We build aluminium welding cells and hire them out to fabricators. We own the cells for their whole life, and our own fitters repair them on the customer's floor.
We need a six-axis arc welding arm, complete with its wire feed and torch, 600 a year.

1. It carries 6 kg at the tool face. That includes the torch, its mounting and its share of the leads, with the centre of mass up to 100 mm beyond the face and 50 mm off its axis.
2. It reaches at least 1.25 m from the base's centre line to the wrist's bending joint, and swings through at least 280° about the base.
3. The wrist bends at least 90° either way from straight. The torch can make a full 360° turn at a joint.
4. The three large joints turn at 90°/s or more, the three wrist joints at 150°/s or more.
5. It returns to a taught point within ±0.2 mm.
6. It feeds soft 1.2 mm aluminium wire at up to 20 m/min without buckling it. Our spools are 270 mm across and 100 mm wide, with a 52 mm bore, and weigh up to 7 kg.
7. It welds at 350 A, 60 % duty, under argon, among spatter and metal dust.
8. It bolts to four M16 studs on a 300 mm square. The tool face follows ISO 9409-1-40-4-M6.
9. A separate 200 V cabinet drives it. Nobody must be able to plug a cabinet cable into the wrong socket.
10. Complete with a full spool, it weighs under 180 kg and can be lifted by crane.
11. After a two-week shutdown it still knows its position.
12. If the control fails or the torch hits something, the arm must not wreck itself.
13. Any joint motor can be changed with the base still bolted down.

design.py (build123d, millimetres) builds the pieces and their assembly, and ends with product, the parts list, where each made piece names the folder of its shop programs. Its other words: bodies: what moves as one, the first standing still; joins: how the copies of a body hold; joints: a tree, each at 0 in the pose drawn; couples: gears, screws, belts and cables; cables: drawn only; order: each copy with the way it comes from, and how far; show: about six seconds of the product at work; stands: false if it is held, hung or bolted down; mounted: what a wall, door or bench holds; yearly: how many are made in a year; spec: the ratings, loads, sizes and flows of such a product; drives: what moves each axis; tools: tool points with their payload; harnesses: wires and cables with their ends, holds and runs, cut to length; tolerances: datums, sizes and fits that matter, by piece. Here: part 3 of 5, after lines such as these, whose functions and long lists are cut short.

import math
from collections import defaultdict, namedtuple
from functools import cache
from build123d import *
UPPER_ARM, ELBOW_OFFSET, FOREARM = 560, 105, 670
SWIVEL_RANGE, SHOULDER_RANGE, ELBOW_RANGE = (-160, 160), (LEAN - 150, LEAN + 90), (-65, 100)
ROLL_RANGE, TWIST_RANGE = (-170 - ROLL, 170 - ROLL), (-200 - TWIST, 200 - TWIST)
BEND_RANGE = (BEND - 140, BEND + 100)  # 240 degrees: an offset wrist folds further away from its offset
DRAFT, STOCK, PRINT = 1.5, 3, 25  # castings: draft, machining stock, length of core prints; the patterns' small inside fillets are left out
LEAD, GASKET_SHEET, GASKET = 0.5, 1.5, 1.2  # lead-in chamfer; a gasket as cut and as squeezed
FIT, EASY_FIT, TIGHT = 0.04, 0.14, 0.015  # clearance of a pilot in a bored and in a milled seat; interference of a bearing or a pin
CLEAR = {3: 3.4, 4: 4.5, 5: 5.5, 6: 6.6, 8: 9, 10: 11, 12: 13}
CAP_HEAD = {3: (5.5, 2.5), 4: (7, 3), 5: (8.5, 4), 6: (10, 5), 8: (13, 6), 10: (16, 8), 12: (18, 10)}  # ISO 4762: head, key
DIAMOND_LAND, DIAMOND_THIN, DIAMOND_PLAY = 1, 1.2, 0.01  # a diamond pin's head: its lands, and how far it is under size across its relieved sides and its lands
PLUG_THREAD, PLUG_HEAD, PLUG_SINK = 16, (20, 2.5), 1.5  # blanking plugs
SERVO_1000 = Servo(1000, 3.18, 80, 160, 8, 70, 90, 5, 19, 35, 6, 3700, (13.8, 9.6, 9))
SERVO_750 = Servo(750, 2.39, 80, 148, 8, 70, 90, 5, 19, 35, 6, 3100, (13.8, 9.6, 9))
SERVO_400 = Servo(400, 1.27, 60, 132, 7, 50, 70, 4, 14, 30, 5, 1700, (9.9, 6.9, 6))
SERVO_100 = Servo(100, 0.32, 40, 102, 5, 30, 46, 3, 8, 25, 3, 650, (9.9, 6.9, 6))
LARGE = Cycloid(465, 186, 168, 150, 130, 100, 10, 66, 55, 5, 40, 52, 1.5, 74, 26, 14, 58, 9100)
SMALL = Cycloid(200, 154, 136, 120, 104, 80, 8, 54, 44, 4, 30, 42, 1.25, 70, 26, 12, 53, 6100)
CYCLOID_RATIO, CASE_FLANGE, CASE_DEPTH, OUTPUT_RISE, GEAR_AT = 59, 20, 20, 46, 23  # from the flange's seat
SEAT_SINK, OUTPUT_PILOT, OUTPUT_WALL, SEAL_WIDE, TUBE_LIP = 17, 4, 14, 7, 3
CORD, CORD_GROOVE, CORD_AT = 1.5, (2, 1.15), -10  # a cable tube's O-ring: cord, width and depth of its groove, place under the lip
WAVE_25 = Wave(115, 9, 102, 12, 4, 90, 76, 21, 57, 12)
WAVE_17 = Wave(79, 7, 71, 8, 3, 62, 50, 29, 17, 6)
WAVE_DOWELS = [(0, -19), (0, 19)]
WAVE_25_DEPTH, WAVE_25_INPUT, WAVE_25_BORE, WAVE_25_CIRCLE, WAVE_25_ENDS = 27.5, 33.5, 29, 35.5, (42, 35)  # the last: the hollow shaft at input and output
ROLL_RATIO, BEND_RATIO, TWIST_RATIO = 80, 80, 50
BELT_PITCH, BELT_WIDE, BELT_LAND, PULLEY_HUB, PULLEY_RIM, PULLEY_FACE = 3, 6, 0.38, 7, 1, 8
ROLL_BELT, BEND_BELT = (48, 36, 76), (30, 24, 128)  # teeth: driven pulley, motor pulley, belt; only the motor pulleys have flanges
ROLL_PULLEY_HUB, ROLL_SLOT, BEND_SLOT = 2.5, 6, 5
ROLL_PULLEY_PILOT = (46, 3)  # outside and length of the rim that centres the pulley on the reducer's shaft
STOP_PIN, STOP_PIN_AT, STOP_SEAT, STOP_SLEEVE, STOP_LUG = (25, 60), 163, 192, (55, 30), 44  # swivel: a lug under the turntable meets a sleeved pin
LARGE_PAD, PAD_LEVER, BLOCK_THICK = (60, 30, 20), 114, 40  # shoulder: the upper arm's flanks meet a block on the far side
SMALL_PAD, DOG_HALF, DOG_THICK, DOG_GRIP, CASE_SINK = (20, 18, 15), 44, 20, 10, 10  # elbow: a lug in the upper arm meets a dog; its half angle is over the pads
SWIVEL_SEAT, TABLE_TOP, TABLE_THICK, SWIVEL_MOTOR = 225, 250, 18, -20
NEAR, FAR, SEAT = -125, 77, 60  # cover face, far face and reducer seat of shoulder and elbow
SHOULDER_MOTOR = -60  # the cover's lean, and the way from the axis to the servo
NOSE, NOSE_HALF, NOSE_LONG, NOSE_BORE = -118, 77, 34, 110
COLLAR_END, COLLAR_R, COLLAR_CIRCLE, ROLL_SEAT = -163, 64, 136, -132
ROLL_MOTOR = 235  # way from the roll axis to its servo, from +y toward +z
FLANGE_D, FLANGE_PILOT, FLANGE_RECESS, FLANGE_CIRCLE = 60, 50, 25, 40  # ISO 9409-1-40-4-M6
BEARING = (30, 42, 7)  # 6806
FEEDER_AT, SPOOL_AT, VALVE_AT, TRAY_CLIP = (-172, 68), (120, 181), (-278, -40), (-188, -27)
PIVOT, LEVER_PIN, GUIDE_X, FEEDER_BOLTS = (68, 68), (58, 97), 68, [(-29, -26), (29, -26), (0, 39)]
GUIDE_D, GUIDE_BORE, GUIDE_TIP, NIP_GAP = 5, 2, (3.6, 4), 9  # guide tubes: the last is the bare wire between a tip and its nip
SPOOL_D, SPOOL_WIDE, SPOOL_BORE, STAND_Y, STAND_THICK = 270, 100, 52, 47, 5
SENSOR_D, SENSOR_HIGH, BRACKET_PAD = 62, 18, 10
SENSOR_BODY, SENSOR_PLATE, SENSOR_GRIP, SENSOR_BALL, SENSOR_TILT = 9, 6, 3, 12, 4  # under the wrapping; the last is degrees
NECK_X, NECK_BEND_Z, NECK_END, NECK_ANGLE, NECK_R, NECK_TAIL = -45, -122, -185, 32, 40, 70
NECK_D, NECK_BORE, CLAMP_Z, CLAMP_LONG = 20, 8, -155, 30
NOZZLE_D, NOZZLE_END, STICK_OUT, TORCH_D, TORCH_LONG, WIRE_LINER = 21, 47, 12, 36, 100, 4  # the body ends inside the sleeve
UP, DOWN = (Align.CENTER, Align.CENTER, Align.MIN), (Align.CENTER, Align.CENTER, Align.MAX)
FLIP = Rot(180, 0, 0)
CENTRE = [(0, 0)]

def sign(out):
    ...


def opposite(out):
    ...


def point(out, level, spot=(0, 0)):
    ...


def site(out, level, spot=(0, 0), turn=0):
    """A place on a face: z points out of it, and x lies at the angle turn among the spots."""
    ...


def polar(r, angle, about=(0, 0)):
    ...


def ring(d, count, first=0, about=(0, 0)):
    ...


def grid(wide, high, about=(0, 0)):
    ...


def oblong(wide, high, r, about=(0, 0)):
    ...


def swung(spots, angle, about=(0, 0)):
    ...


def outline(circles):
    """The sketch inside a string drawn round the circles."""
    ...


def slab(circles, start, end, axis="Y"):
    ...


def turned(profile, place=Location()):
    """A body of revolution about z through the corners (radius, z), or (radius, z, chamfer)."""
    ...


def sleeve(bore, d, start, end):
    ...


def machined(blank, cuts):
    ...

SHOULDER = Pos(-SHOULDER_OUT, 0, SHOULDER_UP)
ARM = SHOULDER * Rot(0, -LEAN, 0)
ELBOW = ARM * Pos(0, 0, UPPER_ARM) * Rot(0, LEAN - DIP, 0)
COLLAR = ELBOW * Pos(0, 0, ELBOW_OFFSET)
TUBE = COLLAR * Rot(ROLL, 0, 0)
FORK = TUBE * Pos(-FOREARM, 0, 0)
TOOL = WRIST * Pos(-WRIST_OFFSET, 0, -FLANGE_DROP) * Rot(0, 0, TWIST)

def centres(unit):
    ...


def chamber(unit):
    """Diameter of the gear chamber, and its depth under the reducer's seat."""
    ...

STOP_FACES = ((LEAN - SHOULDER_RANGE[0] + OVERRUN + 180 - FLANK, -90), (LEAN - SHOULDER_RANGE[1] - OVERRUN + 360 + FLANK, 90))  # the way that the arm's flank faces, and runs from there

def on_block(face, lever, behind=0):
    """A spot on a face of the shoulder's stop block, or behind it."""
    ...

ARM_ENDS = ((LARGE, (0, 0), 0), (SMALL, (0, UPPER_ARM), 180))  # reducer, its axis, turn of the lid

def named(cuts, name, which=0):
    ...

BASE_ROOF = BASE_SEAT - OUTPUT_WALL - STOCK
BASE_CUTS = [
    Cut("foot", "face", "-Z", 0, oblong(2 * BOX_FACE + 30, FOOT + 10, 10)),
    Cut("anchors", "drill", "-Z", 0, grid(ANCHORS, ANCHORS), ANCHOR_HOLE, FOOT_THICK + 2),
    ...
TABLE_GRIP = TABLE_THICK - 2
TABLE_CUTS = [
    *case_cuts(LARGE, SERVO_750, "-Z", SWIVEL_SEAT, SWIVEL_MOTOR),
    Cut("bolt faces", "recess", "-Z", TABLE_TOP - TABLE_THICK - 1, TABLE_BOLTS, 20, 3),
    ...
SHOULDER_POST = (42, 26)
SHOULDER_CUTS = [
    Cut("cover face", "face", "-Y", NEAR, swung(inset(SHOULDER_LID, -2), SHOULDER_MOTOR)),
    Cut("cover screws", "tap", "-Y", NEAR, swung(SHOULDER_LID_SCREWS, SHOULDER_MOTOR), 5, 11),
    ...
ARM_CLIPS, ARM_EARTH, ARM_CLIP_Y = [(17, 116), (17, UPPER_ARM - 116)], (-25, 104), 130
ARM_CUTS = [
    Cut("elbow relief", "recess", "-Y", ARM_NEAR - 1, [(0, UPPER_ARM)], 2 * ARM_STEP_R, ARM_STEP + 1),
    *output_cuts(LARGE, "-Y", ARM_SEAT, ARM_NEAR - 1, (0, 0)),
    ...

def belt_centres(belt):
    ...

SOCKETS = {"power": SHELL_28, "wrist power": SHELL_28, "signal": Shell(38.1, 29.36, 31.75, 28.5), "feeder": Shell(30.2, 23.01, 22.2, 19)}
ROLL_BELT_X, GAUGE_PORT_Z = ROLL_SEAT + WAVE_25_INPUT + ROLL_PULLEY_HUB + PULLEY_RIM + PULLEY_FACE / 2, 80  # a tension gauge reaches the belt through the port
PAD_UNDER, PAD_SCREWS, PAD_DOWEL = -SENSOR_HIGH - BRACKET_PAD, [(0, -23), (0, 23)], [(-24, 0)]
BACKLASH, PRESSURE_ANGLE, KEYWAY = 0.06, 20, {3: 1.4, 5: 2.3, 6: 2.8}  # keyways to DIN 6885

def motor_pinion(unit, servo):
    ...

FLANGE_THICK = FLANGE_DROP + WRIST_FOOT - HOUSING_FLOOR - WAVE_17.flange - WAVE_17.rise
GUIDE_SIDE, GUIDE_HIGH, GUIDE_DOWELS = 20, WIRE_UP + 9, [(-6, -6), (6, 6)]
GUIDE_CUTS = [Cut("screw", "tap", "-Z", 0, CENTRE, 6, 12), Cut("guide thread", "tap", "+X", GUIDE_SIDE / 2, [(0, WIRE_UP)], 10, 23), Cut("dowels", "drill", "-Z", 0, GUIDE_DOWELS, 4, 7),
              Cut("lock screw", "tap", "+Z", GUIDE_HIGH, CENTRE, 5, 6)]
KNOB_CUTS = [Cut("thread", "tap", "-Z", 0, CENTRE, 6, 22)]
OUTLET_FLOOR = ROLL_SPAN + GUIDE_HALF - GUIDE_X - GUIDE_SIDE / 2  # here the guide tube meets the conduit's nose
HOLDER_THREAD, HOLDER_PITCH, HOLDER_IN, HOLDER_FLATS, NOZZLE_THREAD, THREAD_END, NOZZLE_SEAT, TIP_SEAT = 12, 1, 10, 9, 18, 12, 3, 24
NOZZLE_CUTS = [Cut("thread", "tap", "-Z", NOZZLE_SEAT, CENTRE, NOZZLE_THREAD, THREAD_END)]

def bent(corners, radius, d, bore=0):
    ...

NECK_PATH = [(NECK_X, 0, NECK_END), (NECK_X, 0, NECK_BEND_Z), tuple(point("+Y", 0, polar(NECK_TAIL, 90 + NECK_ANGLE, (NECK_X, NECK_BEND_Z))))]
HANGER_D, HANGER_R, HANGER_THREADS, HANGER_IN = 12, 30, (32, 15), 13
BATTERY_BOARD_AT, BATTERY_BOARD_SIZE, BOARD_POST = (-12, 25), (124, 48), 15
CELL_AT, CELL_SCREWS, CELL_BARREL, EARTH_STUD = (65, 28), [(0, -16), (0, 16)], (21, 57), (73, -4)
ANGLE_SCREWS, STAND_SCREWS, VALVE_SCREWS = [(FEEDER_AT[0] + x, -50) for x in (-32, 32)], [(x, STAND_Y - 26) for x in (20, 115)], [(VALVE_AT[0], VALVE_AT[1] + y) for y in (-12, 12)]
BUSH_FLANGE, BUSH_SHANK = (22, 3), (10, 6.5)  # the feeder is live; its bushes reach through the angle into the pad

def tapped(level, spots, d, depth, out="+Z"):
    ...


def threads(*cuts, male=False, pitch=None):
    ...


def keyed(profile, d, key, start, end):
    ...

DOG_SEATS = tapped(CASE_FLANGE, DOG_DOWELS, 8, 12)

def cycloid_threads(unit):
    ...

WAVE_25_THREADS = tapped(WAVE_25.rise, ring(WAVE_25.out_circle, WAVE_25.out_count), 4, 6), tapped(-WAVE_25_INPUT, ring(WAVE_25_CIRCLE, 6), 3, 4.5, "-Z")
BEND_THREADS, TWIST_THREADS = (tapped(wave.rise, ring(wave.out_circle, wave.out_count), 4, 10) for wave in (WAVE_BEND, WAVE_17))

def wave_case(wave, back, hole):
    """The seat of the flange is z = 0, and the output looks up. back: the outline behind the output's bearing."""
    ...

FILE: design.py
def wave_output(wave, low, bore):
    race, top, cup = (wave.output - FIT) / 2, wave.rise - 4, wave.output / 2 - 4
    return turned([(cup, low), (cup + 1, low), (cup + 1, top - 8), (race, top - 8), (race, top - 7), (race + 2.5, top - 4.5), (race, top - 2), (race, wave.rise, LEAD), (bore, wave.rise), (bore, top - 8), (cup, top - 8)])


def make_roll_reducer_case():
    body = (WAVE_25.body - FIT) / 2
    return wave_case(WAVE_25, [(body, -WAVE_25_DEPTH, LEAD), (body, 0), (WAVE_25.d / 2, 0), (WAVE_25.d / 2, WAVE_25.flange), (body, WAVE_25.flange)], WAVE_25_ENDS[0] / 2 + 0.03)


def make_roll_reducer_output():
    return machined(wave_output(WAVE_25, -23, WAVE_25_ENDS[1] / 2 + 0.03), WAVE_25_THREADS[:1])


def make_roll_reducer_input():
    bore, cam, (back, front) = WAVE_25_BORE / 2, WAVE_25.output / 2 - 4.05, (d / 2 for d in WAVE_25_ENDS)
    seat = [(back - FIT / 2, -WAVE_25_INPUT, LEAD), (back - FIT / 2, -WAVE_25_DEPTH), (back, -WAVE_25_DEPTH)]
    profile = [(bore, -WAVE_25_INPUT), *seat, (back, -23.45), (cam, -23.45), (cam, -14), (back, -14), (back, 8.95), (front, 8.95), (front, 22), (bore, 22)]
    return machined(turned(profile), WAVE_25_THREADS[1:])


def wrist_reducer_case():
    return wave_case(WAVE_17, [((WAVE_17.d - FIT) / 2, -WAVE_17.flange, LEAD), ((WAVE_17.d - FIT) / 2, 0), ((WAVE_17.body - FIT) / 2, 0)], 8.03)


def wrist_reducer_output(holes):
    return machined(wave_output(WAVE_17, -2, 0), [holes, tapped(WAVE_17.rise, WAVE_DOWELS, 4, 8)])


WAVE_CAM = [(8, -WAVE_17.flange), (8, -2.95), (WAVE_17.output / 2 - 4.05, -2.95), (WAVE_17.output / 2 - 4.05, 6), (8, 6), (8, 16.95), (0, 16.95)]


def make_bend_reducer_input():
    return keyed([(0, -25), (3.995, -25, LEAD), (3.995, -WAVE_17.flange), *WAVE_CAM], 8, 3, -24, -11)


def keyed_bore(body, start, end):
    with BuildPart() as part:
        add(body)
        with BuildSketch(Plane.XY.offset(start)):
            Circle(SERVO_100.shaft / 2)
            Rectangle(SERVO_100.shaft / 2 + KEYWAY[3], 3, align=(Align.MIN, Align.CENTER))
        extrude(amount=end - start, mode=Mode.SUBTRACT)
    return part.part


def make_twist_reducer_input():
    return keyed_bore(turned([(0, -WAVE_17.flange), *WAVE_CAM]), -WAVE_17.flange, 4)


def pitch_radius(teeth):
    return teeth * BELT_PITCH / (2 * math.pi)


def pulley(teeth, hub, hub_long, flanged=False):
    r = pitch_radius(teeth) - BELT_LAND
    with BuildPart() as part:
        Cylinder(hub / 2, hub_long, align=UP)
        with BuildSketch(Plane.XY.offset(hub_long)):
            Circle(r)
            with PolarLocations(r - 0.2, teeth):
                Circle(1.08, mode=Mode.SUBTRACT)
        extrude(amount=PULLEY_FACE + 2 * PULLEY_RIM)
        if flanged:
            with Locations((0, 0, hub_long), (0, 0, hub_long + PULLEY_RIM + PULLEY_FACE)):
                Cylinder(r + 2, PULLEY_RIM, align=UP)
    return part.part


PULLEY_SCREW = tapped(8, [(0, PULLEY_HUB / 2)], 4, 4.6, "+Y")


def shaft_pulley(teeth, flanged):
    return machined(keyed_bore(pulley(teeth, 16, PULLEY_HUB, flanged), 0, 20), [PULLEY_SCREW])


def make_roll_pulley():
    hub, long = ROLL_PULLEY_PILOT
    with BuildPart() as part:
        add(pulley(ROLL_BELT[0], hub, ROLL_PULLEY_HUB))
        add(turned(sleeve(WAVE_25_ENDS[0], hub, -long, 0)))
    return machined(part.part, [tapped(15, CENTRE, WAVE_25_BORE, 15), tapped(15, ring(WAVE_25_CIRCLE, 6), CLEAR[3], 15)])


def belt_lie(belt):
    """Pitch radii, the runs' angle and length, and the angle of a groove on each pulley. The driven pulley is the origin, the motor lies along x."""
    large, small = pitch_radius(belt[0]), pitch_radius(belt[1])
    angle = math.degrees(math.asin((large - small) / belt_centres(belt)))
    run = belt_centres(belt) * math.cos(math.radians(angle))
    return large, small, angle, run, (90 - angle, 90 - angle - math.degrees(-run % BELT_PITCH / small))


def timing_belt(belt):
    (large, small, angle, run, _), motor = belt_lie(belt), (belt_centres(belt), 0)
    wrap, deep, teeth = small * math.radians(180 - 2 * angle), BELT_LAND + 0.15, []
    for s in (k * BELT_PITCH for k in range(belt[2])):
        if s < run:
            teeth.append(polar(s, -angle, polar(large - deep, 90 - angle)))
        elif s < run + wrap:
            teeth.append(polar(small - deep, 90 - angle - math.degrees((s - run) / small), motor))
        elif s < 2 * run + wrap:
            teeth.append(polar(2 * run + wrap - s, angle, polar(large - deep, angle - 90)))
        else:
            teeth.append(polar(large - deep, angle - 90 - math.degrees((s - 2 * run - wrap) / large)))
    with BuildPart() as part:
        with BuildSketch():
            add(outline([(0, 0, large + 0.8), (*motor, small + 0.8)]))
            add(outline([(0, 0, large - BELT_LAND), (*motor, small - BELT_LAND)]), mode=Mode.SUBTRACT)
            with Locations(*teeth):
                Circle(0.9)
        extrude(amount=BELT_WIDE / 2, both=True)
    return part.part


def lip_seal(bore, d, wide):
    return turned([(bore / 2, 0), (d / 2, 0), (d / 2, wide, LEAD), (d / 2 - 1.5, wide), (d / 2 - 1.5, 1.5), (bore / 2 + 2, 1.5), (bore / 2 + 2, wide - 1), (bore / 2, wide - 1)])


def make_wrist_bearing_outer_ring():
    return turned([(18, 0), (BEARING[1] / 2, 0, 0.3), (BEARING[1] / 2, BEARING[2], 0.3), (18, BEARING[2]), (18, 5), (19.5, 3.5), (18, 2)])


def make_wrist_bearing_inner_ring():
    return turned([(BEARING[0] / 2, 0, 0.5), (17.96, 0), (17.96, 2), (19.46, 3.5), (17.96, 5), (17.96, BEARING[2]), (BEARING[0] / 2, BEARING[2], 0.5)])


def socket_head(profile, key, top, deep):
    with BuildPart() as screw:
        add(turned(profile))
        with BuildSketch(Plane.XY.offset(top)):
            RegularPolygon(key / 2, 6, major_radius=False)
        extrude(amount=-deep, mode=Mode.SUBTRACT)
    return screw.part


def cap_screw(d, long):  # ISO 4762
    head, key = CAP_HEAD[d]
    return socket_head([(0, -long), (d / 2, -long, min(0.12 * d, 0.6)), (d / 2, 0), (head / 2, 0), (head / 2, d, d / 10), (0, d)], key, d, 0.55 * d)


def button_screw(d, long):  # ISO 7380
    head, key = {4: (7.6, 2.5), 5: (9.5, 3), 6: (10.5, 4)}[d]
    return socket_head([(0, -long), (d / 2, -long, 0.5), (d / 2, 0), (head / 2, 0), (head / 2, 0.08 * d), (0.4 * head, 0.35 * d), (0.4 * d, 0.55 * d), (0, 0.55 * d)], key, 0.55 * d, 0.35 * d)


def set_screw(d, long):  # ISO 4026
    return socket_head([(0, -long), (d / 2, -long, 0.6), (d / 2, 0), (0, 0)], d / 2, 0, 2)


def shoulder_screw(long):  # ISO 7379, 8 mm
    thread = [(0, -11), (3, -11, 0.6), (3, -2.6), (2.29, -2.6), (2.29, 0)]
    return socket_head([*thread, (4, 0, 0.24), (4, long - 2), (3.76, long - 2), (3.76, long), (6.5, long), (6.5, long + 5.5, 0.52), (0, long + 5.5)], 4, long + 5.5, 3.3)


def hexagon(flats, high):
    with BuildPart() as part:
        with BuildSketch():
            RegularPolygon(flats / 2, 6, major_radius=False)
        extrude(amount=high)
    return part.part


def nut(d):  # ISO 4032
    flats, high = {6: (10, 5.2), 12: (18, 10.8)}[d]
    return machined(hexagon(flats, high), [tapped(high, CENTRE, d, high)])


def make_lock_nut_m6():  # ISO 7040
    with BuildPart() as part:
        add(nut(6))
        add(turned([(3, 5.2), (4.7, 5.2), (4, 7), (3, 7)]))
    return part.part


def make_retaining_clip_6():  # DIN 6799
    with BuildPart() as part:
        with BuildSketch():
            Circle(6)
            Circle(3, mode=Mode.SUBTRACT)
            Rectangle(6, 5.2, align=(Align.MIN, Align.CENTER), mode=Mode.SUBTRACT)
        extrude(amount=0.7)
    return part.part


def o_ring(bore):
    with BuildPart() as part:
        Torus((bore + CORD) / 2, CORD / 2)
    return part.part


def standoff(d, long, stud):
    with BuildPart() as part:
        add(hexagon({4: 7, 6: 10}[d], long))
        if stud:
            Cylinder(d / 2, stud, align=DOWN)
    return machined(part.part, [tapped(long, CENTRE, d, 12 if stud else long)])


def dowel(d, long):  # ISO 2338
    return turned([(0, 0), (d / 2, 0, d / 10), (d / 2, long, d / 10), (0, long)])


def diamond_pin(d, long, shank):
    """The head bears along y only, so it fits a hole that lies a little off along x."""
    with BuildPart() as pin:
        stem, neck, head = (d + TIGHT) / 2, d / 2 - 1, (d - DIAMOND_PLAY) / 2
        add(turned([(0, 0), (stem, 0, d / 10), (stem, shank - 0.5), (neck, shank - 0.5), (neck, shank + 0.5), (head, shank + 0.5), (head, long, d / 10), (0, long)]))
        with BuildSketch(Plane.XY.offset(shank)):
            Circle(d)
            side = [(DIAMOND_LAND / 2, -d / 2), ((d - DIAMOND_THIN) / 2, 0), (DIAMOND_LAND / 2, d / 2)]
            Polygon(*side, *swung(side, 180), align=None, mode=Mode.SUBTRACT)
        extrude(amount=long - shank, mode=Mode.SUBTRACT)
    return pin.part


def stop_pad(size):
    with BuildPart() as pad:
        Box(*size, align=UP)
    return pad.part


def make_stop_sleeve():
    return turned(sleeve(STOP_PIN[0] + 0.1, STOP_SLEEVE[0], 0, STOP_SLEEVE[1]))


def make_blanking_plug():
    (d, high), r = PLUG_HEAD, PLUG_THREAD / 2
    return socket_head([(0, -5), (r, -5, 0.8), (r, 0), (d / 2, 0), (d / 2, high, 0.8), (0, high)], 8, high, 4)


def make_insulating_bush():
    (flange, thick), (shank, long) = BUSH_FLANGE, BUSH_SHANK
    return turned([(3.2, -long), (shank / 2, -long, LEAD), (shank / 2, 0), (flange / 2, 0), (flange / 2, thick), (3.2, thick)])


def make_grease_nipple():  # DIN 71412 A
    with BuildPart() as nipple:
        add(hexagon(7, 3), rotation=(0, 0, 30))
        add(turned([(0, -5.5), (3, -5.5, 0.6), (3, 3), (2.45, 4.4), (2.45, 5.8), (3.25, 6.8), (3.25, 7.9), (1.6, 10.5), (1, 10.5), (1, 10), (0, 10)]))
        add(turned(sleeve(0, 2.5, -5.5, 3)), mode=Mode.SUBTRACT)
        with Locations((0, 0, 9.6)):
            Sphere(0.9)
    return nipple.part


def make_eye_bolt():  # DIN 580 M10
    with BuildPart() as bolt:
        add(turned([(0, -17), (5, -17, 0.9), (5, 0), (12.5, 0), (12.5, 3.6), (3, 8), (0, 8)]))
        with Locations((0, 0, 22.5)):
            Torus(18.5, 4, rotation=(90, 0, 0))
    return bolt.part


CLIP_TAB = 2


def clip_axis(d):
    """The bundle's axis in a P-clip, whose screw is the origin: it runs along y."""
    return -d / 2 - 8, 0, d / 2 + CLIP_TAB


def p_clip(d, screw):
    x, _, z = clip_axis(d)
    with BuildPart() as clip:
        with BuildSketch(Plane.XZ):
            with Locations((x, 0)):
                Rectangle(screw - x, CLIP_TAB, align=(Align.MIN, Align.MIN))
            with Locations((x, z)):
                Circle(z)
                Circle(d / 2, mode=Mode.SUBTRACT)
        extrude(amount=screw + 1, both=True)
        Cylinder(CLEAR[screw] / 2, 10, mode=Mode.SUBTRACT)
    return clip.part


SOCKET_BACK, SOCKET_FRONT = 12, 17


def panel_socket(kind):
    flange, square, shell, rear = SOCKETS[kind]
    with BuildPart() as socket:
        add(slab(oblong(flange, flange, 3), 0, 3, "Z"))
        add(turned([(0, -SOCKET_BACK), (rear / 2, -SOCKET_BACK), (rear / 2, 0), (shell / 2, 0), (shell / 2, SOCKET_FRONT, LEAD), (shell / 2 - 2, SOCKET_FRONT), (shell / 2 - 2, 6), (0, 6)]))
        with Locations((0, shell / 2 - 2, 6)):
            Box(2, 2, 9, align=UP)
        with Locations(*grid(square, square)):
            Cylinder(CLEAR[3] / 2, 10, mode=Mode.SUBTRACT)
    return socket.part


PLUG_END = 62


def make_feeder_plug():
    r = SOCKETS["feeder"].thread / 2
    return turned([(r, 8), (r + 4, 8, 1), (r + 4, 26, 1), (r + 1, 26), (r + 1, 46), (r - 2, 50), (r - 2, PLUG_END, 1), (0, PLUG_END), (0, SOCKET_FRONT), (r, SOCKET_FRONT)])


def make_backup_cell():
    return turned([(0, -25), (7.25, -25, LEAD), (7.25, 25, LEAD), (0, 25)])


CELL_THREAD = tapped(3, CENTRE, 18, 6)


def make_cell_holder():
    """The panel's face is z = 0."""
    with BuildPart() as holder:
        add(slab(oblong(24, 42, 6), 0, 3, "Z"))
        Cylinder(CELL_BARREL[0] / 2, CELL_BARREL[1], align=DOWN)
    return machined(holder.part, [CELL_THREAD, tapped(3, CENTRE, 15, 56), tapped(3, CELL_SCREWS, CLEAR[3], 3)])


def make_cell_cap():
    with BuildPart() as cap:
        add(turned([(0, -3), (9, -3, LEAD), (9, 3), (11, 3), (11, 10, 1), (0, 10)]))
        with Locations((0, 0, 10)):
            Box(16, 2, 5, mode=Mode.SUBTRACT)
    return cap.part


FEED_MOTOR_THREADS, FEED_MOTOR_SOCKET = tapped(0, FEEDER_BOLTS, 6, 14), (-66, 0, -48)


def make_feed_motor():
    with BuildPart() as motor:
        add(turned([(0, -72), (24, -72, 2), (24, -62), (52, -60), (60, -54), (60, -40, 2), (46, -36), (46, 0, 1), (9.98, 0), (9.98, 12, LEAD), (5.03, 12), (5.03, -10), (20, -10), (20, -20), (0, -20)]))
        with Locations(site("-X", FEED_MOTOR_SOCKET[0], FEED_MOTOR_SOCKET[1:])):
            Box(13, 13, 12, align=DOWN)
            Box(10, 10, 9, align=DOWN, mode=Mode.SUBTRACT)
    return machined(motor.part, [FEED_MOTOR_THREADS])


def make_feed_motor_shaft():
    return keyed([(0, -19.95), (19.9, -19.95), (19.9, -10.05), (4.995, -10.05), (4.995, 34, LEAD), (0, 34)], 10, 3, 22, 32)


def make_wire_straightener():
    """The wire runs along z; the nipple's shoulder is z = 0."""
    with BuildPart() as unit:
        add(turned([(0, -18), (5, -18, 1), (5, 0), (9, 0), (9, 16), (0, 16)]))
        add(slab([(-8, 20, 6), (22, 20, 6), (22, 62, 6), (-12, 68, 6)], 5, 13))
        for x, z in ((-9.6, 30), (-9.6, 54), (9.6, 42)):
            add(turned([(0, 0), (9, 0), (9, 9, 1), (4, 9), (4, 13, 1), (0, 13)], site("-Y", 5, (x, z))))
        add(turned([(0, 0), (2.5, 0), (2.5, 16), (7, 16), (7, 24, 1), (0, 24)], site("-X", -14, (9, 50))))
        Cylinder(1.25, 40, mode=Mode.SUBTRACT)
        add(turned(sleeve(0, GUIDE_D + 0.05, -18, OUTLET_FLOOR)), mode=Mode.SUBTRACT)  # the guide tube is set in with retaining compound
    return unit.part


CONDUIT_END = 175

def make_conduit_coupling():
    return turned([(GUIDE_BORE / 2, OUTLET_FLOOR - 40, LEAD), (4.98, OUTLET_FLOOR - 40, LEAD), (4.98, 0), (11, 0, 1), (11, 24), (9, 26), (9, 44), (11, 46), (11, 76), (9.5, 80), (9.5, 140), (8, CONDUIT_END), (GUIDE_BORE / 2, CONDUIT_END)])


VALVE_THREADS, VALVE_IN, VALVE_OUT, VALVE_LEAD = tapped(0, swung(VALVE_SCREWS, 0, (-VALVE_AT[0], -VALVE_AT[1])), 4, 8, "-Z"), (18, 0, -12), (0, -34, 15), (-15, 0, 32)


def make_gas_valve():
    with BuildPart() as valve:
        add(slab(oblong(34, 32, 3), 0, 22, "Z"))
        add(slab(oblong(30, 26, 5), 22, 42, "Z"))
        with Locations((0, 0, 42)):
            add(hexagon(10, 4))
        Box(10, 10, 17, align=DOWN)
        add(turned([(2, -20), (6, -20), (6, -8), (4, -8), (4, 0), (2, 0)], site("-Y", VALVE_OUT[1], VALVE_OUT[::2])))
        add(turned(sleeve(4, 8, -14, 0), site("+X", VALVE_IN[0], VALVE_IN[1:])))
    return machined(valve.part, [VALVE_THREADS])


def make_spool_spindle():
    return turned([(5, 0), (22, 0), (22, 5), (10, 5), (10, 112), (15, 112), (15, 120, 2), (0, 120), (0, 20), (5, 20)])


def make_spool_hub():
    return turned([(10.05, 5), (40, 5), (40, 10), (SPOOL_BORE / 2, 10), (SPOOL_BORE / 2, 122), (17, 122), (17, 112), (10.05, 112)])


def make_spool_nut():
    with BuildPart() as part:
        with BuildSketch():
            Circle(36)
            Circle(SPOOL_BORE / 2, mode=Mode.SUBTRACT)
            with PolarLocations(40, 8):
                Circle(8, mode=Mode.SUBTRACT)
        extrude(amount=12)
    return part.part


def make_wire_spool():
    r, bore = SPOOL_D / 2, SPOOL_BORE / 2 + 0.25
    cheek = [(bore, 0), (45, 0), (48, 4), (r - 8, 4), (r - 6, 0), (r, 0), (r, 7), (r - 32, 7)]
    return turned(cheek + [(u, SPOOL_WIDE - z) for u, z in cheek[::-1]])


SENSOR_THREADS, SENSOR_SCREWS = tapped(-SENSOR_HIGH, PAD_SCREWS, 6, SENSOR_PLATE, "-Z"), ring(FLANGE_CIRCLE, 4, 45)


def make_shock_sensor():
    with BuildPart() as body:
        add(turned([(0, -SENSOR_BODY), (SENSOR_D / 2, -SENSOR_BODY, LEAD), (SENSOR_D / 2, 3, 1), (FLANGE_PILOT / 2, 3, LEAD), (FLANGE_PILOT / 2, 0), (0, 0)]))
        with Locations((0, 0, -SENSOR_BODY / 2)):
            Sphere(SENSOR_BALL + 0.03, mode=Mode.SUBTRACT)
    return machined(body.part, [tapped(0, SENSOR_SCREWS, CLEAR[6], SENSOR_GRIP), tapped(-SENSOR_GRIP, SENSOR_SCREWS, 11, SENSOR_BODY), tapped(0, [(FLANGE_CIRCLE / 2, 0)], 6, 6)])


def make_shock_sensor_plate():
    """The torch's side: a blow tilts it off its sprung seat, which opens the contact."""
    with BuildPart() as plate:
        with Locations((0, 0, -SENSOR_BODY / 2)):
            Sphere(SENSOR_BALL)
        split(bisect_by=Plane.XY.offset(-1.5), keep=Keep.BOTTOM)
        add(turned([(0, -SENSOR_HIGH), (SENSOR_D / 2, -SENSOR_HIGH, 1), (SENSOR_D / 2, SENSOR_PLATE - SENSOR_HIGH, LEAD), (0, SENSOR_PLATE - SENSOR_HIGH)]))
    return machined(plate.part, [SENSOR_THREADS, tapped(-SENSOR_HIGH, SENSOR_SCREWS, 11, SENSOR_PLATE, "-Z"), tapped(-SENSOR_HIGH, PAD_DOWEL, 5, SENSOR_PLATE, "-Z")])


NECK_THREAD = tapped(NECK_END, [(NECK_X, 0)], HOLDER_THREAD, HOLDER_IN, "-Z")
NECK_IN, NECK_PITCH = 26, 1.5  # the neck's tail in the body


def make_torch_neck():
    return machined(bent(NECK_PATH, NECK_R, NECK_D, NECK_BORE), [NECK_THREAD])


def make_torch_body():
    """Its coupling nut draws the neck into its seat; nut and body are drawn as one"""
    with BuildPart() as body:
        add(turned([(0, -10), (TORCH_D / 2, -10, 2), (TORCH_D / 2, TORCH_LONG, 2), (0, TORCH_LONG)]))
        with Locations((0, 0, -NECK_IN)):
            add(hexagon(30, 16))
        Cylinder(NECK_D / 2, NECK_IN, align=DOWN, mode=Mode.SUBTRACT)
    return body.part


def make_nozzle_insulator():
    r = HOLDER_THREAD / 2
    return turned([(r, 0), (NOZZLE_D / 2, 0, 0.3), (NOZZLE_D / 2, NOZZLE_SEAT), (NOZZLE_THREAD / 2, NOZZLE_SEAT), (NOZZLE_THREAD / 2, THREAD_END, LEAD), (r, THREAD_END)])


def make_contact_tip():
    return turned([(0.7, -7), (3, -7), (3, 0), (4, 0), (4, 16), (2.5, 22), (0.7, 22)])


def cloth(folds, cuff):
    """A gathered sleeve through the folds (radius, z), with a cuff at the first."""
    with BuildPart() as part:
        with BuildSketch(Plane.XZ):
            with BuildLine():
                outer, inner = Spline(*folds), Spline(*[(r - CLOTH, z - math.copysign(CLOTH, cuff)) for r, z in folds])
                (r, z), end = folds[0], folds[0][1] + cuff
                Polyline(outer @ 0, (r, end), (r - CLOTH, end), inner @ 0)
                Line(outer @ 1, inner @ 1)
            make_face()
        revolve(axis=Axis.Z)
    return part.part


CLOTH, CUFF, SLEEVE_END, BOOT_END, WRAP_D, WRAP_END = 1.5, 3, TORCH_LONG - 7, NECK_END + 4, 48, 375


def make_torch_sleeve():
    return cloth([(TORCH_D / 2 + CLOTH, SLEEVE_END - CUFF), (28, 80), (26, 62), (29, 45), (26, 14), (25, -18), (16, -42)], CUFF)


def make_clamp_boot():
    return cloth([(NECK_D / 2 + CLOTH, BOOT_END + CUFF), (26, -175), (39, -169), (41, -158), (43, -146), (38, -128), (37, -116), (38, -108)], -CUFF)


def tie_band(d):
    """Tape wound over the end of a cuff, which lies at z = 0, and on round the diameter d."""
    inside = [(d / 2, CUFF + 0.5), (d / 2, 1), (d / 2 + CLOTH, 0), (d / 2 + CLOTH, -CUFF)]
    return turned(inside + [(r + 0.6, z + 0.4) for r, z in inside[::-1]])


BUNDLE_D, BUNDLE_UP = 24, 29


def make_pipe_clamp():
    """The boss's face is z = 0, and the bundle runs along x."""
    with BuildPart() as clamp:
        Cylinder(9, BUNDLE_UP - BUNDLE_D / 2 - 1, align=UP)
        with BuildSketch(Plane.YZ):
            with Locations((0, BUNDLE_UP)):
                Circle(BUNDLE_D / 2 + 3)
                Rectangle(BUNDLE_D + 24, 5)
                Circle(BUNDLE_D / 2, mode=Mode.SUBTRACT)
        extrude(amount=10, both=True)
        Cylinder(HANGER_D / 2, HANGER_IN + 1, align=UP, mode=Mode.SUBTRACT)
    return clamp.part


# ================================================================ the pieces
WHITE, GREY = "#ecebe6 paint", "#56646f paint"
IRON, CAST, BAR, SHEET_ALLOY = "cast iron", "aluminium A356", "aluminium 6061-T6", "aluminium 5052-H32"
GEAR_STEEL, STEEL, FREE_STEEL, MILD, BRASS = "case-hardening steel 16MnCr5", "steel C45", "free-cutting steel 11SMnPb30", "mild steel S235", "brass C360"
MADE = {
    (IRON, GREY): ["Base", "Turntable", "Shoulder housing"],
    (CAST, GREY): ["Shoulder cover"],
    (CAST, WHITE): ["Upper arm", "Elbow housing", "Forearm tube", "Wrist fork", "Wrist body", "Elbow cover", "Arm cover", "Fork cover"],
    (CAST, "aluminium"): ["Torch bracket"],
    (BAR, WHITE): ["Forearm collar", "Forearm hub", "Wrist housing"],
    (BAR, "aluminium"): ["Torch clamp cap", "Guide post", "Centre post"],
    (BAR, "#a06a66 paint"): ["Feeder plate"],
    (GEAR_STEEL, "bright steel"): ["Large wheel", "Small wheel", "Large pinion", "Small pinion", "Feed pinion", "Feed gear"],
    ("tool steel O1", "bright steel"): ["Feed roll"],
    (STEEL, "blackened steel"): ["Large cable tube", "Small cable tube", "Wrist trunnion", "Tool flange"],
    (FREE_STEEL, "zinc steel"): ["Roll spacer", "Swivel pin"],
    (FREE_STEEL, "blackened steel"): ["Pressure knob"],
    (MILD, "zinc steel"): ["Roll motor bracket", "Bend motor plate", "Connector plate", "Feeder angle", "Spool stand", "Pressure arm"],
    (MILD, "blackened steel"): ["Large stop dog", "Small stop dog"],
    (MILD, GREY): ["Shoulder hatch"],
    ("structural steel S355", "zinc steel"): ["Hanger rod"],
    (SHEET_ALLOY, WHITE): ["Near feeder bracket", "Far feeder bracket", "Feeder tray"],
    (BRASS, "brass"): ["Wire outlet", "Guide tube", "Tip holder"],
    ("copper", "chrome"): ["Gas nozzle"],
    ("acetal (POM)", "white plastic"): ["Roll cable tube", "Insulating pad"],
    ("rubber NBR", "black rubber"): ["Shoulder gasket", "Hatch gasket", "Arm gasket", "Elbow gasket", "Fork gasket"],
    ("spring steel", "bright steel"): ["Pressure spring"],
    ("FR4", "green plastic"): ["Battery board", "Junction board"],
}
PIECES = {name: {"folder": name.lower().replace(" ", "_"), "material": material, "finish": finish} for (material, finish), names in MADE.items() for name in names}
PIECES["Wire outlet"]["threads"] = threads(tapped(-3, CENTRE, 10, 15), male=True)
PIECES["Pressure knob"]["threads"] = threads(*KNOB_CUTS)
PIECES["Guide post"]["threads"] = threads(GUIDE_CUTS[1]._replace(depth=GUIDE_SIDE))
PIECES["Tip holder"]["threads"] = threads(tapped(THREAD_END, CENTRE, HOLDER_THREAD, THREAD_END + HOLDER_IN), male=True, pitch=HOLDER_PITCH)
PIECES["Gas nozzle"]["threads"] = threads(*NOZZLE_CUTS)


def buy(name, sold_as, material, finish, grams, *holes, studs=(), pitch=None, **more):
    PIECES[name] = {"bought": sold_as, "material": material, "finish": finish, "grams": round(grams, 1), "threads": threads(*holes, pitch=pitch) + threads(*studs, male=True, pitch=pitch), **more}


for servo in (SERVO_1000, SERVO_750, SERVO_400, SERVO_100):
    for part, finish, share in (("stator", "black paint", 0.56), ("rotor", "bright steel", 0.2), ("brake", "dark grey paint", 0.2), ("encoder", "black plastic", 0.04)):
        buy(f"Servo {servo.watts} W {part}", f"AC servo motor 200 V {servo.watts} W, {servo.torque} N m at 3000 rpm, with 24 V spring brake, absolute encoder and shaft seal", "steel", finish, share * servo.grams)
for size, unit in (("Large", LARGE), ("Small", SMALL)):
    sold_as = f"cycloidal reducer, hollow shaft, {CYCLOID_RATIO} to 1, {unit.torque} N m, with crossed roller bearing and seals"
    buy(f"{size} reducer case", sold_as, "bearing steel", "blackened steel", 0.33 * unit.grams)
    buy(f"{size} reducer output", sold_as, "bearing steel", "bright steel", 0.57 * unit.grams, cycloid_threads(unit)[0])
    buy(f"{size} reducer input", sold_as, "bearing steel", "bright steel", 0.1 * unit.grams, cycloid_threads(unit)[1])
    buy(f"{size} tube seal", f"rotary shaft seal {unit.tube} x {unit.seal} x {SEAL_WIDE}, NBR", "rubber NBR", "black rubber", 9)
for axis, sold_as, grams, holes in (
        ("Roll", f"strain wave reducer, hollow unit 25, {ROLL_RATIO} to 1, 63 N m, bore {WAVE_25_BORE}, with crossed roller bearing for 258 N m", (1428, 420, 200), ([], WAVE_25_THREADS[:1], WAVE_25_THREADS[1:])),
        ("Bend", f"strain wave reducer, unit 17 with input shaft, {BEND_RATIO} to 1, 22 N m, with crossed roller bearing", (380, 200, 100), ([], [BEND_THREADS], [])),
        ("Twist", f"strain wave reducer, unit 17 for a motor shaft, {TWIST_RATIO} to 1, 16 N m, with crossed roller bearing", (380, 200, 100), ([], [TWIST_THREADS], []))):
    for part, mass, tapping in zip(("case", "output", "input"), grams, holes):
        buy(f"{axis} reducer {part}", sold_as, "alloy steel", "bright steel", mass, *tapping)
for teeth, form in ((ROLL_BELT[1], "flanged"), (BEND_BELT[1], "flanged"), (BEND_BELT[0], "no flanges")):
    buy(f"Pulley {teeth}", f"timing pulley HTD 3M, {teeth} teeth, 6 mm belt, {form}, bore 8 with keyway", "aluminium 6061", "aluminium", 0.6 * teeth, PULLEY_SCREW)
buy("Pulley 48", f"timing pulley HTD 3M, 48 teeth, 6 mm belt, no flanges, bore {WAVE_25_BORE}, centring recess {WAVE_25_ENDS[0]} H7, six screw holes", "aluminium 6061", "aluminium", 30)
for axis, belt in (("Roll", ROLL_BELT), ("Bend", BEND_BELT)):
    buy(f"{axis} belt", f"timing belt HTD 3M, 6 wide, endless, {belt[2] * BELT_PITCH} long", "rubber", "black rubber", belt[2] / 25, flexible=True)
for part in ("outer", "inner"):
    buy(f"Wrist bearing {part} ring", "ball bearing 6806-2RS, 30 x 42 x 7", "bearing steel", "bright steel", 12)
buy("Flange seal", "rotary shaft seal 60 x 80 x 8, NBR", "rubber NBR", "black rubber", 22)
for size, pad in (("Large", LARGE_PAD), ("Small", SMALL_PAD)):
    buy(f"{size} stop pad", "urethane buffer pad {} x {} x {}, 95 Shore A".format(*pad), "TPU", "black rubber", 0.0012 * math.prod(pad))
for d, long in (STOP_PIN, (12, 40), (8, 24)):
    buy(f"Hardened dowel {d}x{long}", f"hardened dowel pin {d} m6 x {long}, steel, ISO 8734", "hardened steel, 60 HRC", "ground steel", 0.0062 * d * d * long)
DIAMOND_PINS = {6: (6, 16, 8), 5: (5, 12, 7)}  # diameter, length, shank
for d, long, shank in DIAMOND_PINS.values():
    buy(f"Diamond pin {d}x{long}", f"diamond locating pin, straight, ground, shank {d} p6 x {shank}, relieved head {d} g6 x {long - shank}", "hardened steel, 60 HRC", "ground steel", 0.0053 * d * d * long)
buy("Stop sleeve", "urethane buffer sleeve 25 x 55 x 30, 95 Shore A", "TPU", "black rubber", 68)
buy("Blanking plug", "blanking plug M16 x 1.5 with a hexagon socket, nickel-plated brass", "brass", "chrome", 13, studs=[tapped(0, CENTRE, PLUG_THREAD, 5)])
buy("Grease nipple", "grease nipple M6, DIN 71412 A, straight", "zinc steel", "zinc steel", 3.1, studs=[tapped(0, CENTRE, 6, 5.5)])
buy("Eye bolt", "eye bolt M10, 230 kg, steel C15E, zinc-plated", "forged steel C15E", "zinc steel", 93, studs=[tapped(0, CENTRE, 10, 17)])
CABLE_POST, JUNCTION_POST, CLIP_SPACER = 80, 40, 5
buy("Clip spacer", f"aluminium round spacer M4 x {CLIP_SPACER}, plain, outside 8", "aluminium", "aluminium", 0.5)
buy("Cable post", f"male-female hexagon standoff M6 x {CABLE_POST} + 10, steel", "steel", "zinc steel", 52, tapped(CABLE_POST, CENTRE, 6, 12), studs=[tapped(0, CENTRE, 6, 10)])
buy("Long board post", f"male-female hexagon standoff M4 x {JUNCTION_POST} + 8, brass", "brass", "brass", 14, tapped(JUNCTION_POST, CENTRE, 4, 12), studs=[tapped(0, CENTRE, 4, 8)])
buy("Short board post", f"hexagon standoff M4 x {BOARD_POST}, brass", "brass", "brass", 4, tapped(BOARD_POST, CENTRE, 4, BOARD_POST))
buy("Power socket", "circular flange socket MS3102 28-16, 20 pins, 500 V 13 A, keyed", "aluminium", "#4a5040 paint", 80)
buy("Wrist power socket", "circular flange socket MS3102 28-12, 26 pins, 500 V 13 A, keyed", "aluminium", "#4a5040 paint", 85)
buy("Signal socket", "circular flange socket MS3102 20-29, 17 pins, keyed", "aluminium", "#4a5040 paint", 45)
COUPLING = tapped(SOCKET_FRONT, CENTRE, SOCKETS["feeder"].thread, 9)  # 7/8-20 UNEF
buy("Feeder socket", "circular flange socket MS3102 14S-6, 6 pins, 13 A, keyed", "aluminium", "#4a5040 paint", 25, studs=[COUPLING], pitch=1.27)
buy("Feeder plug", "circular cable plug MS3106 14S-6, 6 pins, 13 A, keyed", "aluminium", "#4a5040 paint", 45, COUPLING, pitch=1.27)
buy("Backup cell", "primary lithium cell ER14505, size AA, 3.6 V", "steel", "purple plastic", 19)
buy("Cell holder", "panel holder for one AA cell, with a sprung contact in its screw cap", "PA6", "black plastic", 14, CELL_THREAD)
buy("Cell cap", "panel holder for one AA cell, with a sprung contact in its screw cap", "PA6", "black plastic", 4, studs=[CELL_THREAD])
buy("Feed motor", "pancake gear motor 24 V 65 W, 250 rpm, 2 N m", "aluminium", "aluminium", 1500, FEED_MOTOR_THREADS)
buy("Feed motor shaft", "pancake gear motor 24 V 65 W, 250 rpm, 2 N m", "steel", "bright steel", 120)
buy("Feed bush", "oil-filled bronze bush, bore 8, 12 x 16", "sintered bronze", "bronze", 8)
buy("Drive pin", "spring pin 3 x 12, ISO 8752", "spring steel", "blackened steel", 0.4)
buy("Roll washer", "large washer M8, ISO 7093, 24 x 2", "steel", "zinc steel", 6)
buy("Insulating bush", "epoxy-glass shoulder washer M6, 22 x 3, shank 10 x 6.5", "epoxy-glass G10", "#9aa56a plastic", 2.4)
buy("Large washer", "large washer M6, ISO 7093, 18 x 1.6", "steel", "zinc steel", 2.8)
for long in (12, 20, 30):
    buy(f"Shoulder screw 8x{long}", f"shoulder screw 8 x {long}, M6, ISO 7379, 12.9", "alloy steel 12.9", "bright steel", 7.1 + 0.4 * long, studs=[tapped(-2.6, CENTRE, 6, 8.4)])
buy("Wire straightener", "three-roll wire straightener for 0.8 to 1.6 mm, M10 nipple for a 5 mm guide tube", "steel", "zinc steel", 210, studs=[tapped(0, CENTRE, 10, 18)])
buy("Conduit coupling", "wire conduit coupling with bend guard, its 2 x 4 PTFE liner cut flush with the nose", "brass", "grey steel", 160)
buy("Gas valve", "solenoid gas valve 2/2, 24 V 5 W, with hose tails", "brass", "grey steel", 170, VALVE_THREADS)
buy("Spool spindle", "spool hub with friction brake, for a 52 mm bore", "steel", "zinc steel", 260, tapped(0, CENTRE, 10, 20, "-Z"))
buy("Spool hub", "spool hub with friction brake, for a 52 mm bore", "PA6", "black plastic", 130, studs=[tapped(122, CENTRE, SPOOL_BORE, 12)])
buy("Spool nut", "spool hub nut M52", "PA6", "grey plastic", 20, tapped(12, CENTRE, SPOOL_BORE, 12))
buy("Wire spool", "spool of 1.2 mm aluminium welding wire, 270 x 100, part used", "PS", "#15161f plastic", 3000, prop=True)
sold_as = f"torch shock sensor, ISO 9409-1-40, with a sprung seat that gives {SENSOR_TILT} degrees and a normally closed contact"
buy("Shock sensor", sold_as, "steel", "zinc steel", 160)
buy("Shock sensor plate", sold_as, "steel", "zinc steel", 150, SENSOR_THREADS)
sold_as = "air-cooled robot MIG torch 350 A: swan neck with its current tube insulated in a steel jacket, keyed to an insulated body by a coupling nut"
buy("Torch neck", sold_as, "steel", "chrome", 290, NECK_THREAD, pitch=HOLDER_PITCH)
PIECES["Torch neck"]["threads"].append({
    "male": True, "d": NECK_D, "pitch": NECK_PITCH, "from": list(NECK_PATH[-1]), "to": list(point("+Y", 0, polar(NECK_TAIL - NECK_IN - 3, 90 + NECK_ANGLE, (NECK_X, NECK_BEND_Z))))})
buy("Torch body", sold_as, "brass", "black plastic", 380, tapped(-NECK_IN, CENTRE, NECK_D, NECK_IN, "-Z"), pitch=NECK_PITCH)
buy("Nozzle insulator", "nozzle insulator for a 350 A torch, glass-mica for 450 C, M12 x 1 and M18 x 1", "ceramic", "#c9c2b0 plastic", 6, tapped(THREAD_END, CENTRE, HOLDER_THREAD, THREAD_END),
    studs=[tapped(THREAD_END, CENTRE, NOZZLE_THREAD, THREAD_END - NOZZLE_SEAT)], pitch=HOLDER_PITCH)
buy("Contact tip", "contact tip M6 for 1.2 mm aluminium wire", "copper", "copper", 9, studs=[tapped(0, CENTRE, 6, 7)])
buy("Torch sleeve", "glass-fibre spatter sleeve", "fabric", "#a9aeb0 fabric", 70)
buy("Clamp boot", "glass-fibre spatter boot", "fabric", "#a9aeb0 fabric", 25)
buy("Pipe clamp", f"lined pipe clamp {BUNDLE_D} mm with an M{HANGER_D} boss", "steel", "zinc steel", 70, tapped(0, CENTRE, HANGER_D, HANGER_IN + 1, "-Z"))

# ================================================================ copies, bodies, joints and the order of assembly
# Screws in tapped holes get medium threadlocker, and the flanges round the gear chambers liquid sealant; neither is drawn
PLACES, BODIES = defaultdict(list), defaultdict(list, base=[])
JOINS, JOINTS, COUPLES, DRIVES, HOLDS, SERVOS = [], [], [], [], {}, {}
BENCHES = [[]]  # the order, and above it the groups that are being built aside


def copy(name, place, body):
    PLACES[name].append(place)
    BODIES[body].append(f"{name}-{len(PLACES[name])}")
    return BODIES[body][-1]


def at(place, *spot):
    return [round(v, 3) for v in (place * Pos(*spot or (0, 0, 0))).position]


def along(place, *way):
    return [round(v, 6) for v in (place * Pos(*way or (0, 0, 1))).position - place.position]


def step(names, place, travel, way=(0, 0, 1), then=None):
    """Copies that come in together; then is a second leg of their way out."""
    move = {"path": [along(place, *(Vector(way) * travel)), then]} if then else {"from": along(place, *way), "travel": travel}
    BENCHES[-1].append({"put": names, **move} if BENCHES[-1] else {"put": names})
    return names


def fit(name, place, body, travel=60, way=(0, 0, 1), then=None):
    """One copy, brought in along its own z or along way."""
    return step([copy(name, place, body)], place, travel, way, then)[0]


def aside():
    BENCHES.append([])


def bring(group, place, travel=0, way=(0, 0, 1), path=()):
    steps = BENCHES.pop()
    move = {"path": [along(place, *leg) for leg in path]} if path else {"from": along(place, *way), "travel": travel}
    BENCHES[-1] += [{"group": group, "steps": steps}, {"put": ["@" + group], **move}]


STANDARD_NAMES = {"ISO4762": "Cap screw", "ISO7380": "Button screw", "ISO4026": "Set screw", "ISO4032": "Nut", "ISO7040": "Lock nut", "ISO7089": "Washer", "ISO2338": "Dowel",
                  "DIN6799": "Retaining clip", "ORING": "O ring", "ROD": "Rod"}


def standard(kind, size, places, body, travel, then=None, way=(0, 0, 1)):
    name = f"{STANDARD_NAMES[kind]} {size}"
    PIECES[name] = {"bought": f"{kind} {size}"}
    return step([copy(name, place, body) for place in places], places[0], travel, way, then)


def screws(d, long, places, body, kind="ISO4762", then=None):
    return standard(kind, f"M{d}x{long}", places, body, long + 2, then)


def flange_screws(d, long, places):
    """Screws between the forearm tube's flanges, brought in from the side."""
    for place in places:
        _, y, z = (TUBE.inverse() * place).position
        screws(d, long, [place], "forearm", then=along(TUBE, 0, y, z))


def over(frame, cut, grip=0):
    """The places grip above the holes of a feature."""
    return [frame * site(cut.out, cut.level + sign(cut.out) * grip, spot) for spot in cut.spots]


def spread(frame, spots, z):
    return [frame * Pos(*spot, z) for spot in spots]


def dowels(frame, cut, long, body, host):
    for pin in standard("ISO2338", f"{cut.d}x{long}", over(frame, cut, -cut.depth), body, long):
        JOINS.append([pin, host, "press"])


def diamond_dowel(frame, cut, centre, body, host):
    """A diamond pin in the feature's last hole clocks a piece about the pilot or the round dowel at centre."""
    (d, long, _), (u, v) = DIAMOND_PINS[cut.d], cut.spots[-1]
    place = frame * site(cut.out, cut.level - sign(cut.out) * cut.depth, (u, v), math.degrees(math.atan2(v - centre[1], u - centre[0])))
    JOINS.append([fit(f"Diamond pin {d}x{long}", place, body, long), host, "press"])


def dowel_pair(frame, cut, body, host):
    dowels(frame, cut._replace(spots=cut.spots[:1]), DIAMOND_PINS[cut.d][1], body, host)
    diamond_dowel(frame, cut, cut.spots[0], body, host)


def hardened_dowels(frame, cut, long, body, host):
    places = over(frame, cut, -cut.depth)
    for pin in step([copy(f"Hardened dowel {round(cut.d)}x{long}", place, body) for place in places], places[0], long):
        JOINS.append([pin, host, "press"])


def hinge(name, on, moves, place, **more):
    JOINTS.append({"name": name, "type": "hinge", "on": on, "moves": moves, "at": at(place), "axis": along(place), **more})


def fit_servo(axis, servo, place, body, key=0, travel=60):
    parts = [copy(f"Servo {servo.watts} W {part}", place, body) for part in ("stator", "brake", "encoder")]
    parts.append(copy(f"Servo {servo.watts} W rotor", place * Rot(0, 0, key), f"{axis} rotor"))
    SERVOS[axis] = (servo, place, step(parts, place, travel, (0, 0, -1)))
    hinge(f"{axis} rotor", body, f"{axis} rotor", place)


def servo_screws(axis, body, long):
    servo, place, _ = SERVOS[axis]
    screws(servo.screw, long, spread(place * FLIP, ring(servo.circle, 4, 45), servo.flange), body)


def fit_dog(size, place, faces, body, way=(0, 0, 1)):
    aside()
    dog = fit(f"{size} stop dog", place, body)
    for face in faces:
        JOINS.append([fit(f"{size} stop pad", place * face, body, 10), dog, "glue"])
    bring(f"{body} stop dog", place, 40, way)


def fit_cycloid(axis, size, unit, host, seat, output, body, output_body, sense):
    """Seal, reducer with its wheel, and cable tube. seat: z out of the casting, x toward the servo."""
    JOINS.append([fit(f"{size} tube seal", seat * Pos(0, 0, -chamber(unit)[1] - SEAL_WIDE), body, 80), host, "press"])
    aside()
    parts = step([copy(f"{size} reducer case", seat, body), copy(f"{size} reducer output", output, output_body), copy(f"{size} reducer input", seat, f"{axis} input")], seat, 0)
    fit(f"{size} wheel", seat * Pos(0, 0, -GEAR_AT), f"{axis} input", 20, (0, 0, -1))
    screws(unit.in_screw, 20, spread(seat * FLIP, ring(unit.in_circle, 6), GEAR_AT + unit.face), f"{axis} input")
    bring(f"{axis} reducer", seat, 80)
    places = spread(seat, ring(unit.circle, 8, -22.5), CASE_FLANGE)
    if unit is LARGE:
        screws(8, 35, places, body)
    else:
        screws(8, 25, [place * Pos(0, 0, -CASE_SINK) for place in places[2:]], body)
        hardened_dowels(seat, DOG_SEATS, 24, body, parts[0])
        faces = [Rot(0, 0, way * DOG_HALF) * Pos(unit.circle / 2, -way * SMALL_PAD[2], DOG_THICK - SMALL_PAD[1] / 2) * Rot(-90 * way, 0, 0) for way in (-1, 1)]
        fit_dog(size, seat * Pos(0, 0, CASE_FLANGE), faces, body)
        screws(8, 45, [place * Pos(0, 0, DOG_GRIP) for place in places[:2]], body)
    aside()
    fit(f"{size} cable tube", output * Pos(0, 0, OUTPUT_RISE), output_body)
    standard("ORING", f"{unit.tube - 2.5}x{CORD}", [output * Pos(0, 0, OUTPUT_RISE + CORD_AT) * FLIP], output_body, 110)
    bring(f"{axis} cable tube", output, 120)
    hinge(f"{axis} input", body, f"{axis} input", seat)
    COUPLES.append({"follows": f"{axis} input", "drive": axis, "ratio": -sense * CYCLOID_RATIO, "between": [parts[2], parts[1]], "unit": True})


def fit_geared_servo(axis, size, unit, servo, seat, body, sockets, travel):
    """The servo with its pinion; sockets is the way in which they face, from the line of centres."""
    place, mesh = seat * Pos(centres(unit), 0, -unit.motor), 180 + 180 / unit.pinion
    aside()
    fit_servo(axis, servo, place * Rot(0, 0, sockets), body, mesh - sockets)
    pinion = fit(f"{size} pinion", place * Rot(0, 0, mesh), f"{axis} rotor", 30)
    screws(5, 6, over(place * Rot(0, 0, mesh), motor_pinion(unit, servo)[2][0], -0.5), f"{axis} rotor", "ISO4026")
    bring(f"{axis} servo", seat, travel, (0, 0, -1))
    servo_screws(axis, body, 16 if servo.screw == 5 else 14)
    wheel = [name for name in BODIES[f"{axis} input"] if "wheel" in name][0]
    COUPLES.append({"follows": f"{axis} rotor", "drive": f"{axis} input", "ratio": -unit.wheel / unit.pinion, "between": [pinion, wheel]})


def fit_grease(frame, cuts, unit, seat, body):
    holes = named(cuts, "grease holes")
    nipple, vent = (frame * site(opposite(holes.out), seat - sign(holes.out) * (unit.motor + STOCK), spot) for spot in holes.spots)
    fit("Grease nipple", nipple, body, 10)
    screws(6, 10, [vent], body)


def output_screws(frame, cuts, which, unit, body):
    screws(unit.out_screw, 30, [place * FLIP for place in over(frame, named(cuts, "output screws", which), -OUTPUT_WALL)], body)


CLIPS = {"base": (15, 6), "shoulder": (15, 6), "lower": (11, 6), "upper": (11, 6), "elbow": (11, 6), "roll": (7, 6), "fork": (6.5, 4), "wrist": (5, 4), "tray": (13, 6)}  # bundle, screw


def fit_clip(hold, place, body, on=None):
    """A P-clip on a face, or on a post or a spacer that stands there."""
    d, screw = CLIPS[hold]
    high, *way_in = {None: (0, 20), "Cable post": (CABLE_POST, 14, (1, 0, 0), along(place, 0, 0, 120)), "Clip spacer": (CLIP_SPACER, 5, (1, 0, 0.4), along(place, 0, 0, 60))}[on]
    if on:
        fit(on, place, body, 12, then=along(place, 0, 0, 60) if on == "Clip spacer" else None)
    place = place * Pos(0, 0, high)
    buy(f"P clip {d}", f"P-clip {d} mm, rubber-lined steel, M{screw}", "steel", "zinc steel", 0.6 * d)
    HOLDS[hold] = {"by": fit(f"P clip {d}", place, body, *way_in), "at": at(place, *clip_axis(d)), "along": along(place, 0, 1, 0)}
    screws(screw, {"wrist": 12, "fork": 8, "tray": 14}.get(hold, 10), [place * Pos(0, 0, CLIP_TAB)], body)


def fit_socket(kind, place, body, long):
    socket = fit(f"{kind.capitalize()} socket", place, body, 20)
    screws(3, long, spread(place, grid(*[SOCKETS[kind].square] * 2), 3), body)
    return socket


def fit_cover(name, lid, place, body):
    fit(f"{name} gasket", place * Pos(0, 0, (GASKET - GASKET_SHEET) / 2), body)
    place = place * Pos(0, 0, GASKET)
    fit(f"{name} cover", place, body)
    screws(lid.screw, 16 if lid.screw == 5 else 12, spread(place, lid.screws, lid.flange - 0.5), body, "ISO7380")


def fit_pulley(teeth, place, body):
    name = fit(f"Pulley {teeth}", place, body, 25)
    screws(4, 4, over(place, PULLEY_SCREW), body, "ISO4026")
    return name


def fit_belt(axis, place, body, pulleys):
    """It is looped over the loose servo's pulley, and goes on with the servo, end-on over the driven pulley."""
    belt = copy(f"{axis.title()} belt", place, body)
    BENCHES[-1].append({"put": [belt], "in_place": "wound"})
    COUPLES.append({"follows": f"{axis} rotor", "drive": f"{axis} input", "between": pulleys, "belt": belt})


def fit_wave(axis, places, bodies, way, sense, ratio):
    """places and bodies: of case, output and input. An input that is keyed to its servo's shaft turns with the rotor."""
    parts = step([copy(f"{axis.title()} reducer {part}", place, body) for part, place, body in zip(("case", "output", "input"), places, bodies)], places[0], 60, (0, 0, way))
    if bodies[2] != f"{axis} rotor":
        hinge(bodies[2], bodies[0], bodies[2], places[0])
    COUPLES.append({"follows": bodies[2], "drive": axis, "ratio": -sense * ratio, "between": [parts[2], parts[1]], "unit": True})


FLOOR = Location()
hinge("swivel", "base", "shoulder", site("+Z", SWIVEL_SEAT), range=SWIVEL_RANGE)
hinge("shoulder", "shoulder", "upper arm", SHOULDER * site("+Y", SEAT), range=SHOULDER_RANGE)
hinge("elbow", "upper arm", "elbow", ELBOW * site("+Y", SEAT), range=ELBOW_RANGE)
hinge("roll", "elbow", "forearm", COLLAR * site("+X", ROLL_SEAT), range=ROLL_RANGE)
hinge("bend", "forearm", "wrist", FORK * site("+Y", 0), range=BEND_RANGE)
hinge("twist", "wrist", "tool", TOOL * site("+Z", FLANGE_THICK), range=TWIST_RANGE)
JOINTS.append({"name": "shock", "type": "ball", "on": "tool", "moves": "torch", "at": at(TOOL, 0, 0, -SENSOR_BODY / 2), "axis": along(TOOL),
               "range": {way: [-SENSOR_TILT, SENSOR_TILT] for way in ("tilt", "lean", "turn")}, "holds_by": ["Shock sensor-1", "Shock sensor plate-1"]})

# ---------------------------------------------------------------- base, turntable and shoulder
fit("Base", FLOOR, "base")
diamond_dowel(FLOOR, named(BASE_CUTS, "output dowel"), (0, 0), "base", "Base-1")
hardened_dowels(FLOOR, named(BASE_CUTS, "stop pin"), STOP_PIN[1], "base", "Base-1")
JOINS.append([fit("Stop sleeve", Pos(STOP_PIN_AT, 0, STOP_SEAT), "base", 35), "Hardened dowel 25x60-1", "glue"])
fit_clip("base", site("-Z", BASE_ROOF + 1, named(BASE_CUTS, "cable post").spots[0], 90), "base", "Cable post")
aside()
fit("Turntable", FLOOR, "shoulder")
seat = site("-Z", SWIVEL_SEAT, turn=SWIVEL_MOTOR)
fit_cycloid("swivel", "Large", LARGE, "Turntable-1", seat, site("-Z", SWIVEL_SEAT), "shoulder", "base", 1)
fit_geared_servo("swivel", "Large", LARGE, SERVO_750, seat, "shoulder", 180, 50)
fit_grease(FLOOR, TABLE_CUTS, LARGE, SWIVEL_SEAT, "shoulder")
dowel_pair(FLOOR, named(TABLE_CUTS, "dowels"), "shoulder", "Turntable-1")
fit("Shoulder housing", SHOULDER, "shoulder", 200)
screws(10, 35, [place * FLIP for place in over(FLOOR, named(TABLE_CUTS, "shoulder bolts"), -TABLE_GRIP)], "shoulder")
bring("shoulder", FLOOR, 60)
output_screws(FLOOR, BASE_CUTS, 0, LARGE, "base")
step([copy("Eye bolt", place * Rot(0, 0, 35), "shoulder") for place in over(SHOULDER, named(SHOULDER_CUTS, "eye bolts"))], FLOOR, 60)
seat = SHOULDER * site("+Y", SEAT, turn=SHOULDER_MOTOR)
fit_cycloid("shoulder", "Large", LARGE, "Shoulder housing-1", seat, ARM * site("+Y", SEAT), "shoulder", "upper arm", 1)
fit_geared_servo("shoulder", "Large", LARGE, SERVO_1000, seat, "shoulder", -90, 180)
fit_grease(SHOULDER, SHOULDER_CUTS, LARGE, SEAT, "shoulder")
fit_clip("shoulder", SHOULDER * site("-Y", named(SHOULDER_CUTS, "cable post").level, SHOULDER_POST, 235), "shoulder", "Cable post")
hardened_dowels(SHOULDER, named(SHOULDER_CUTS, "stop dowels"), 40, "shoulder", "Shoulder housing-1")
faces = [Pos(*on_block(face, PAD_LEVER), LARGE_PAD[1] / 2) * Rot(0, 0, face[0] - 90) * Rot(90, 0, 0) for face in STOP_FACES]
fit_dog("Large", SHOULDER * site("-Y", FAR + BLOCK_THICK), faces, "shoulder", (0, 0, -1))
screws(12, 60, over(SHOULDER, named(SHOULDER_CUTS, "stop screws"), BLOCK_THICK), "shoulder")

# ---------------------------------------------------------------- upper arm
aside()
fit("Upper arm", ARM, "upper arm")
for which, hold in enumerate(("lower", "upper")):
    diamond_dowel(ARM, named(ARM_CUTS, "output dowel", which), ARM_ENDS[which][1], "upper arm", "Upper arm-1")
    fit_clip(hold, ARM * site("+Y", ARM_CLIP_Y, ARM_CLIPS[which]), "upper arm")
ARM_BOND = ARM * site("+Y", ARM_CLIP_Y, ARM_EARTH, 90)
screws(6, 10, [ARM_BOND * Pos(0, 0, 1)], "upper arm")
bring("upper arm", ARM, 60, (0, 1, 0))
output_screws(ARM, ARM_CUTS, 0, LARGE, "upper arm")

# ---------------------------------------------------------------- elbow with the roll drive
aside()
fit("Elbow housing", ELBOW, "elbow")
seat = ELBOW * site("+Y", SEAT)
fit_cycloid("elbow", "Small", SMALL, "Elbow housing-1", seat, ARM * site("+Y", SEAT, (0, UPPER_ARM)), "elbow", "upper arm", -1)
ROLL_PLANE = COLLAR * site("+X", ROLL_BELT_X, turn=ROLL_MOTOR)
grooves = belt_lie(ROLL_BELT)[4]
aside()
fit("Forearm collar", COLLAR * site("-X", NOSE), "elbow")
case = COLLAR * site("-X", ROLL_SEAT)
fit_wave("roll", (case, TUBE * site("-X", ROLL_SEAT), COLLAR * site("-X", ROLL_SEAT, turn=ROLL_MOTOR + grooves[0])), ("elbow", "forearm", "roll input"), 1, -1, ROLL_RATIO)
screws(WAVE_25.screw, 20, spread(case, ring(WAVE_25.circle, WAVE_25.count), WAVE_25.flange), "elbow")
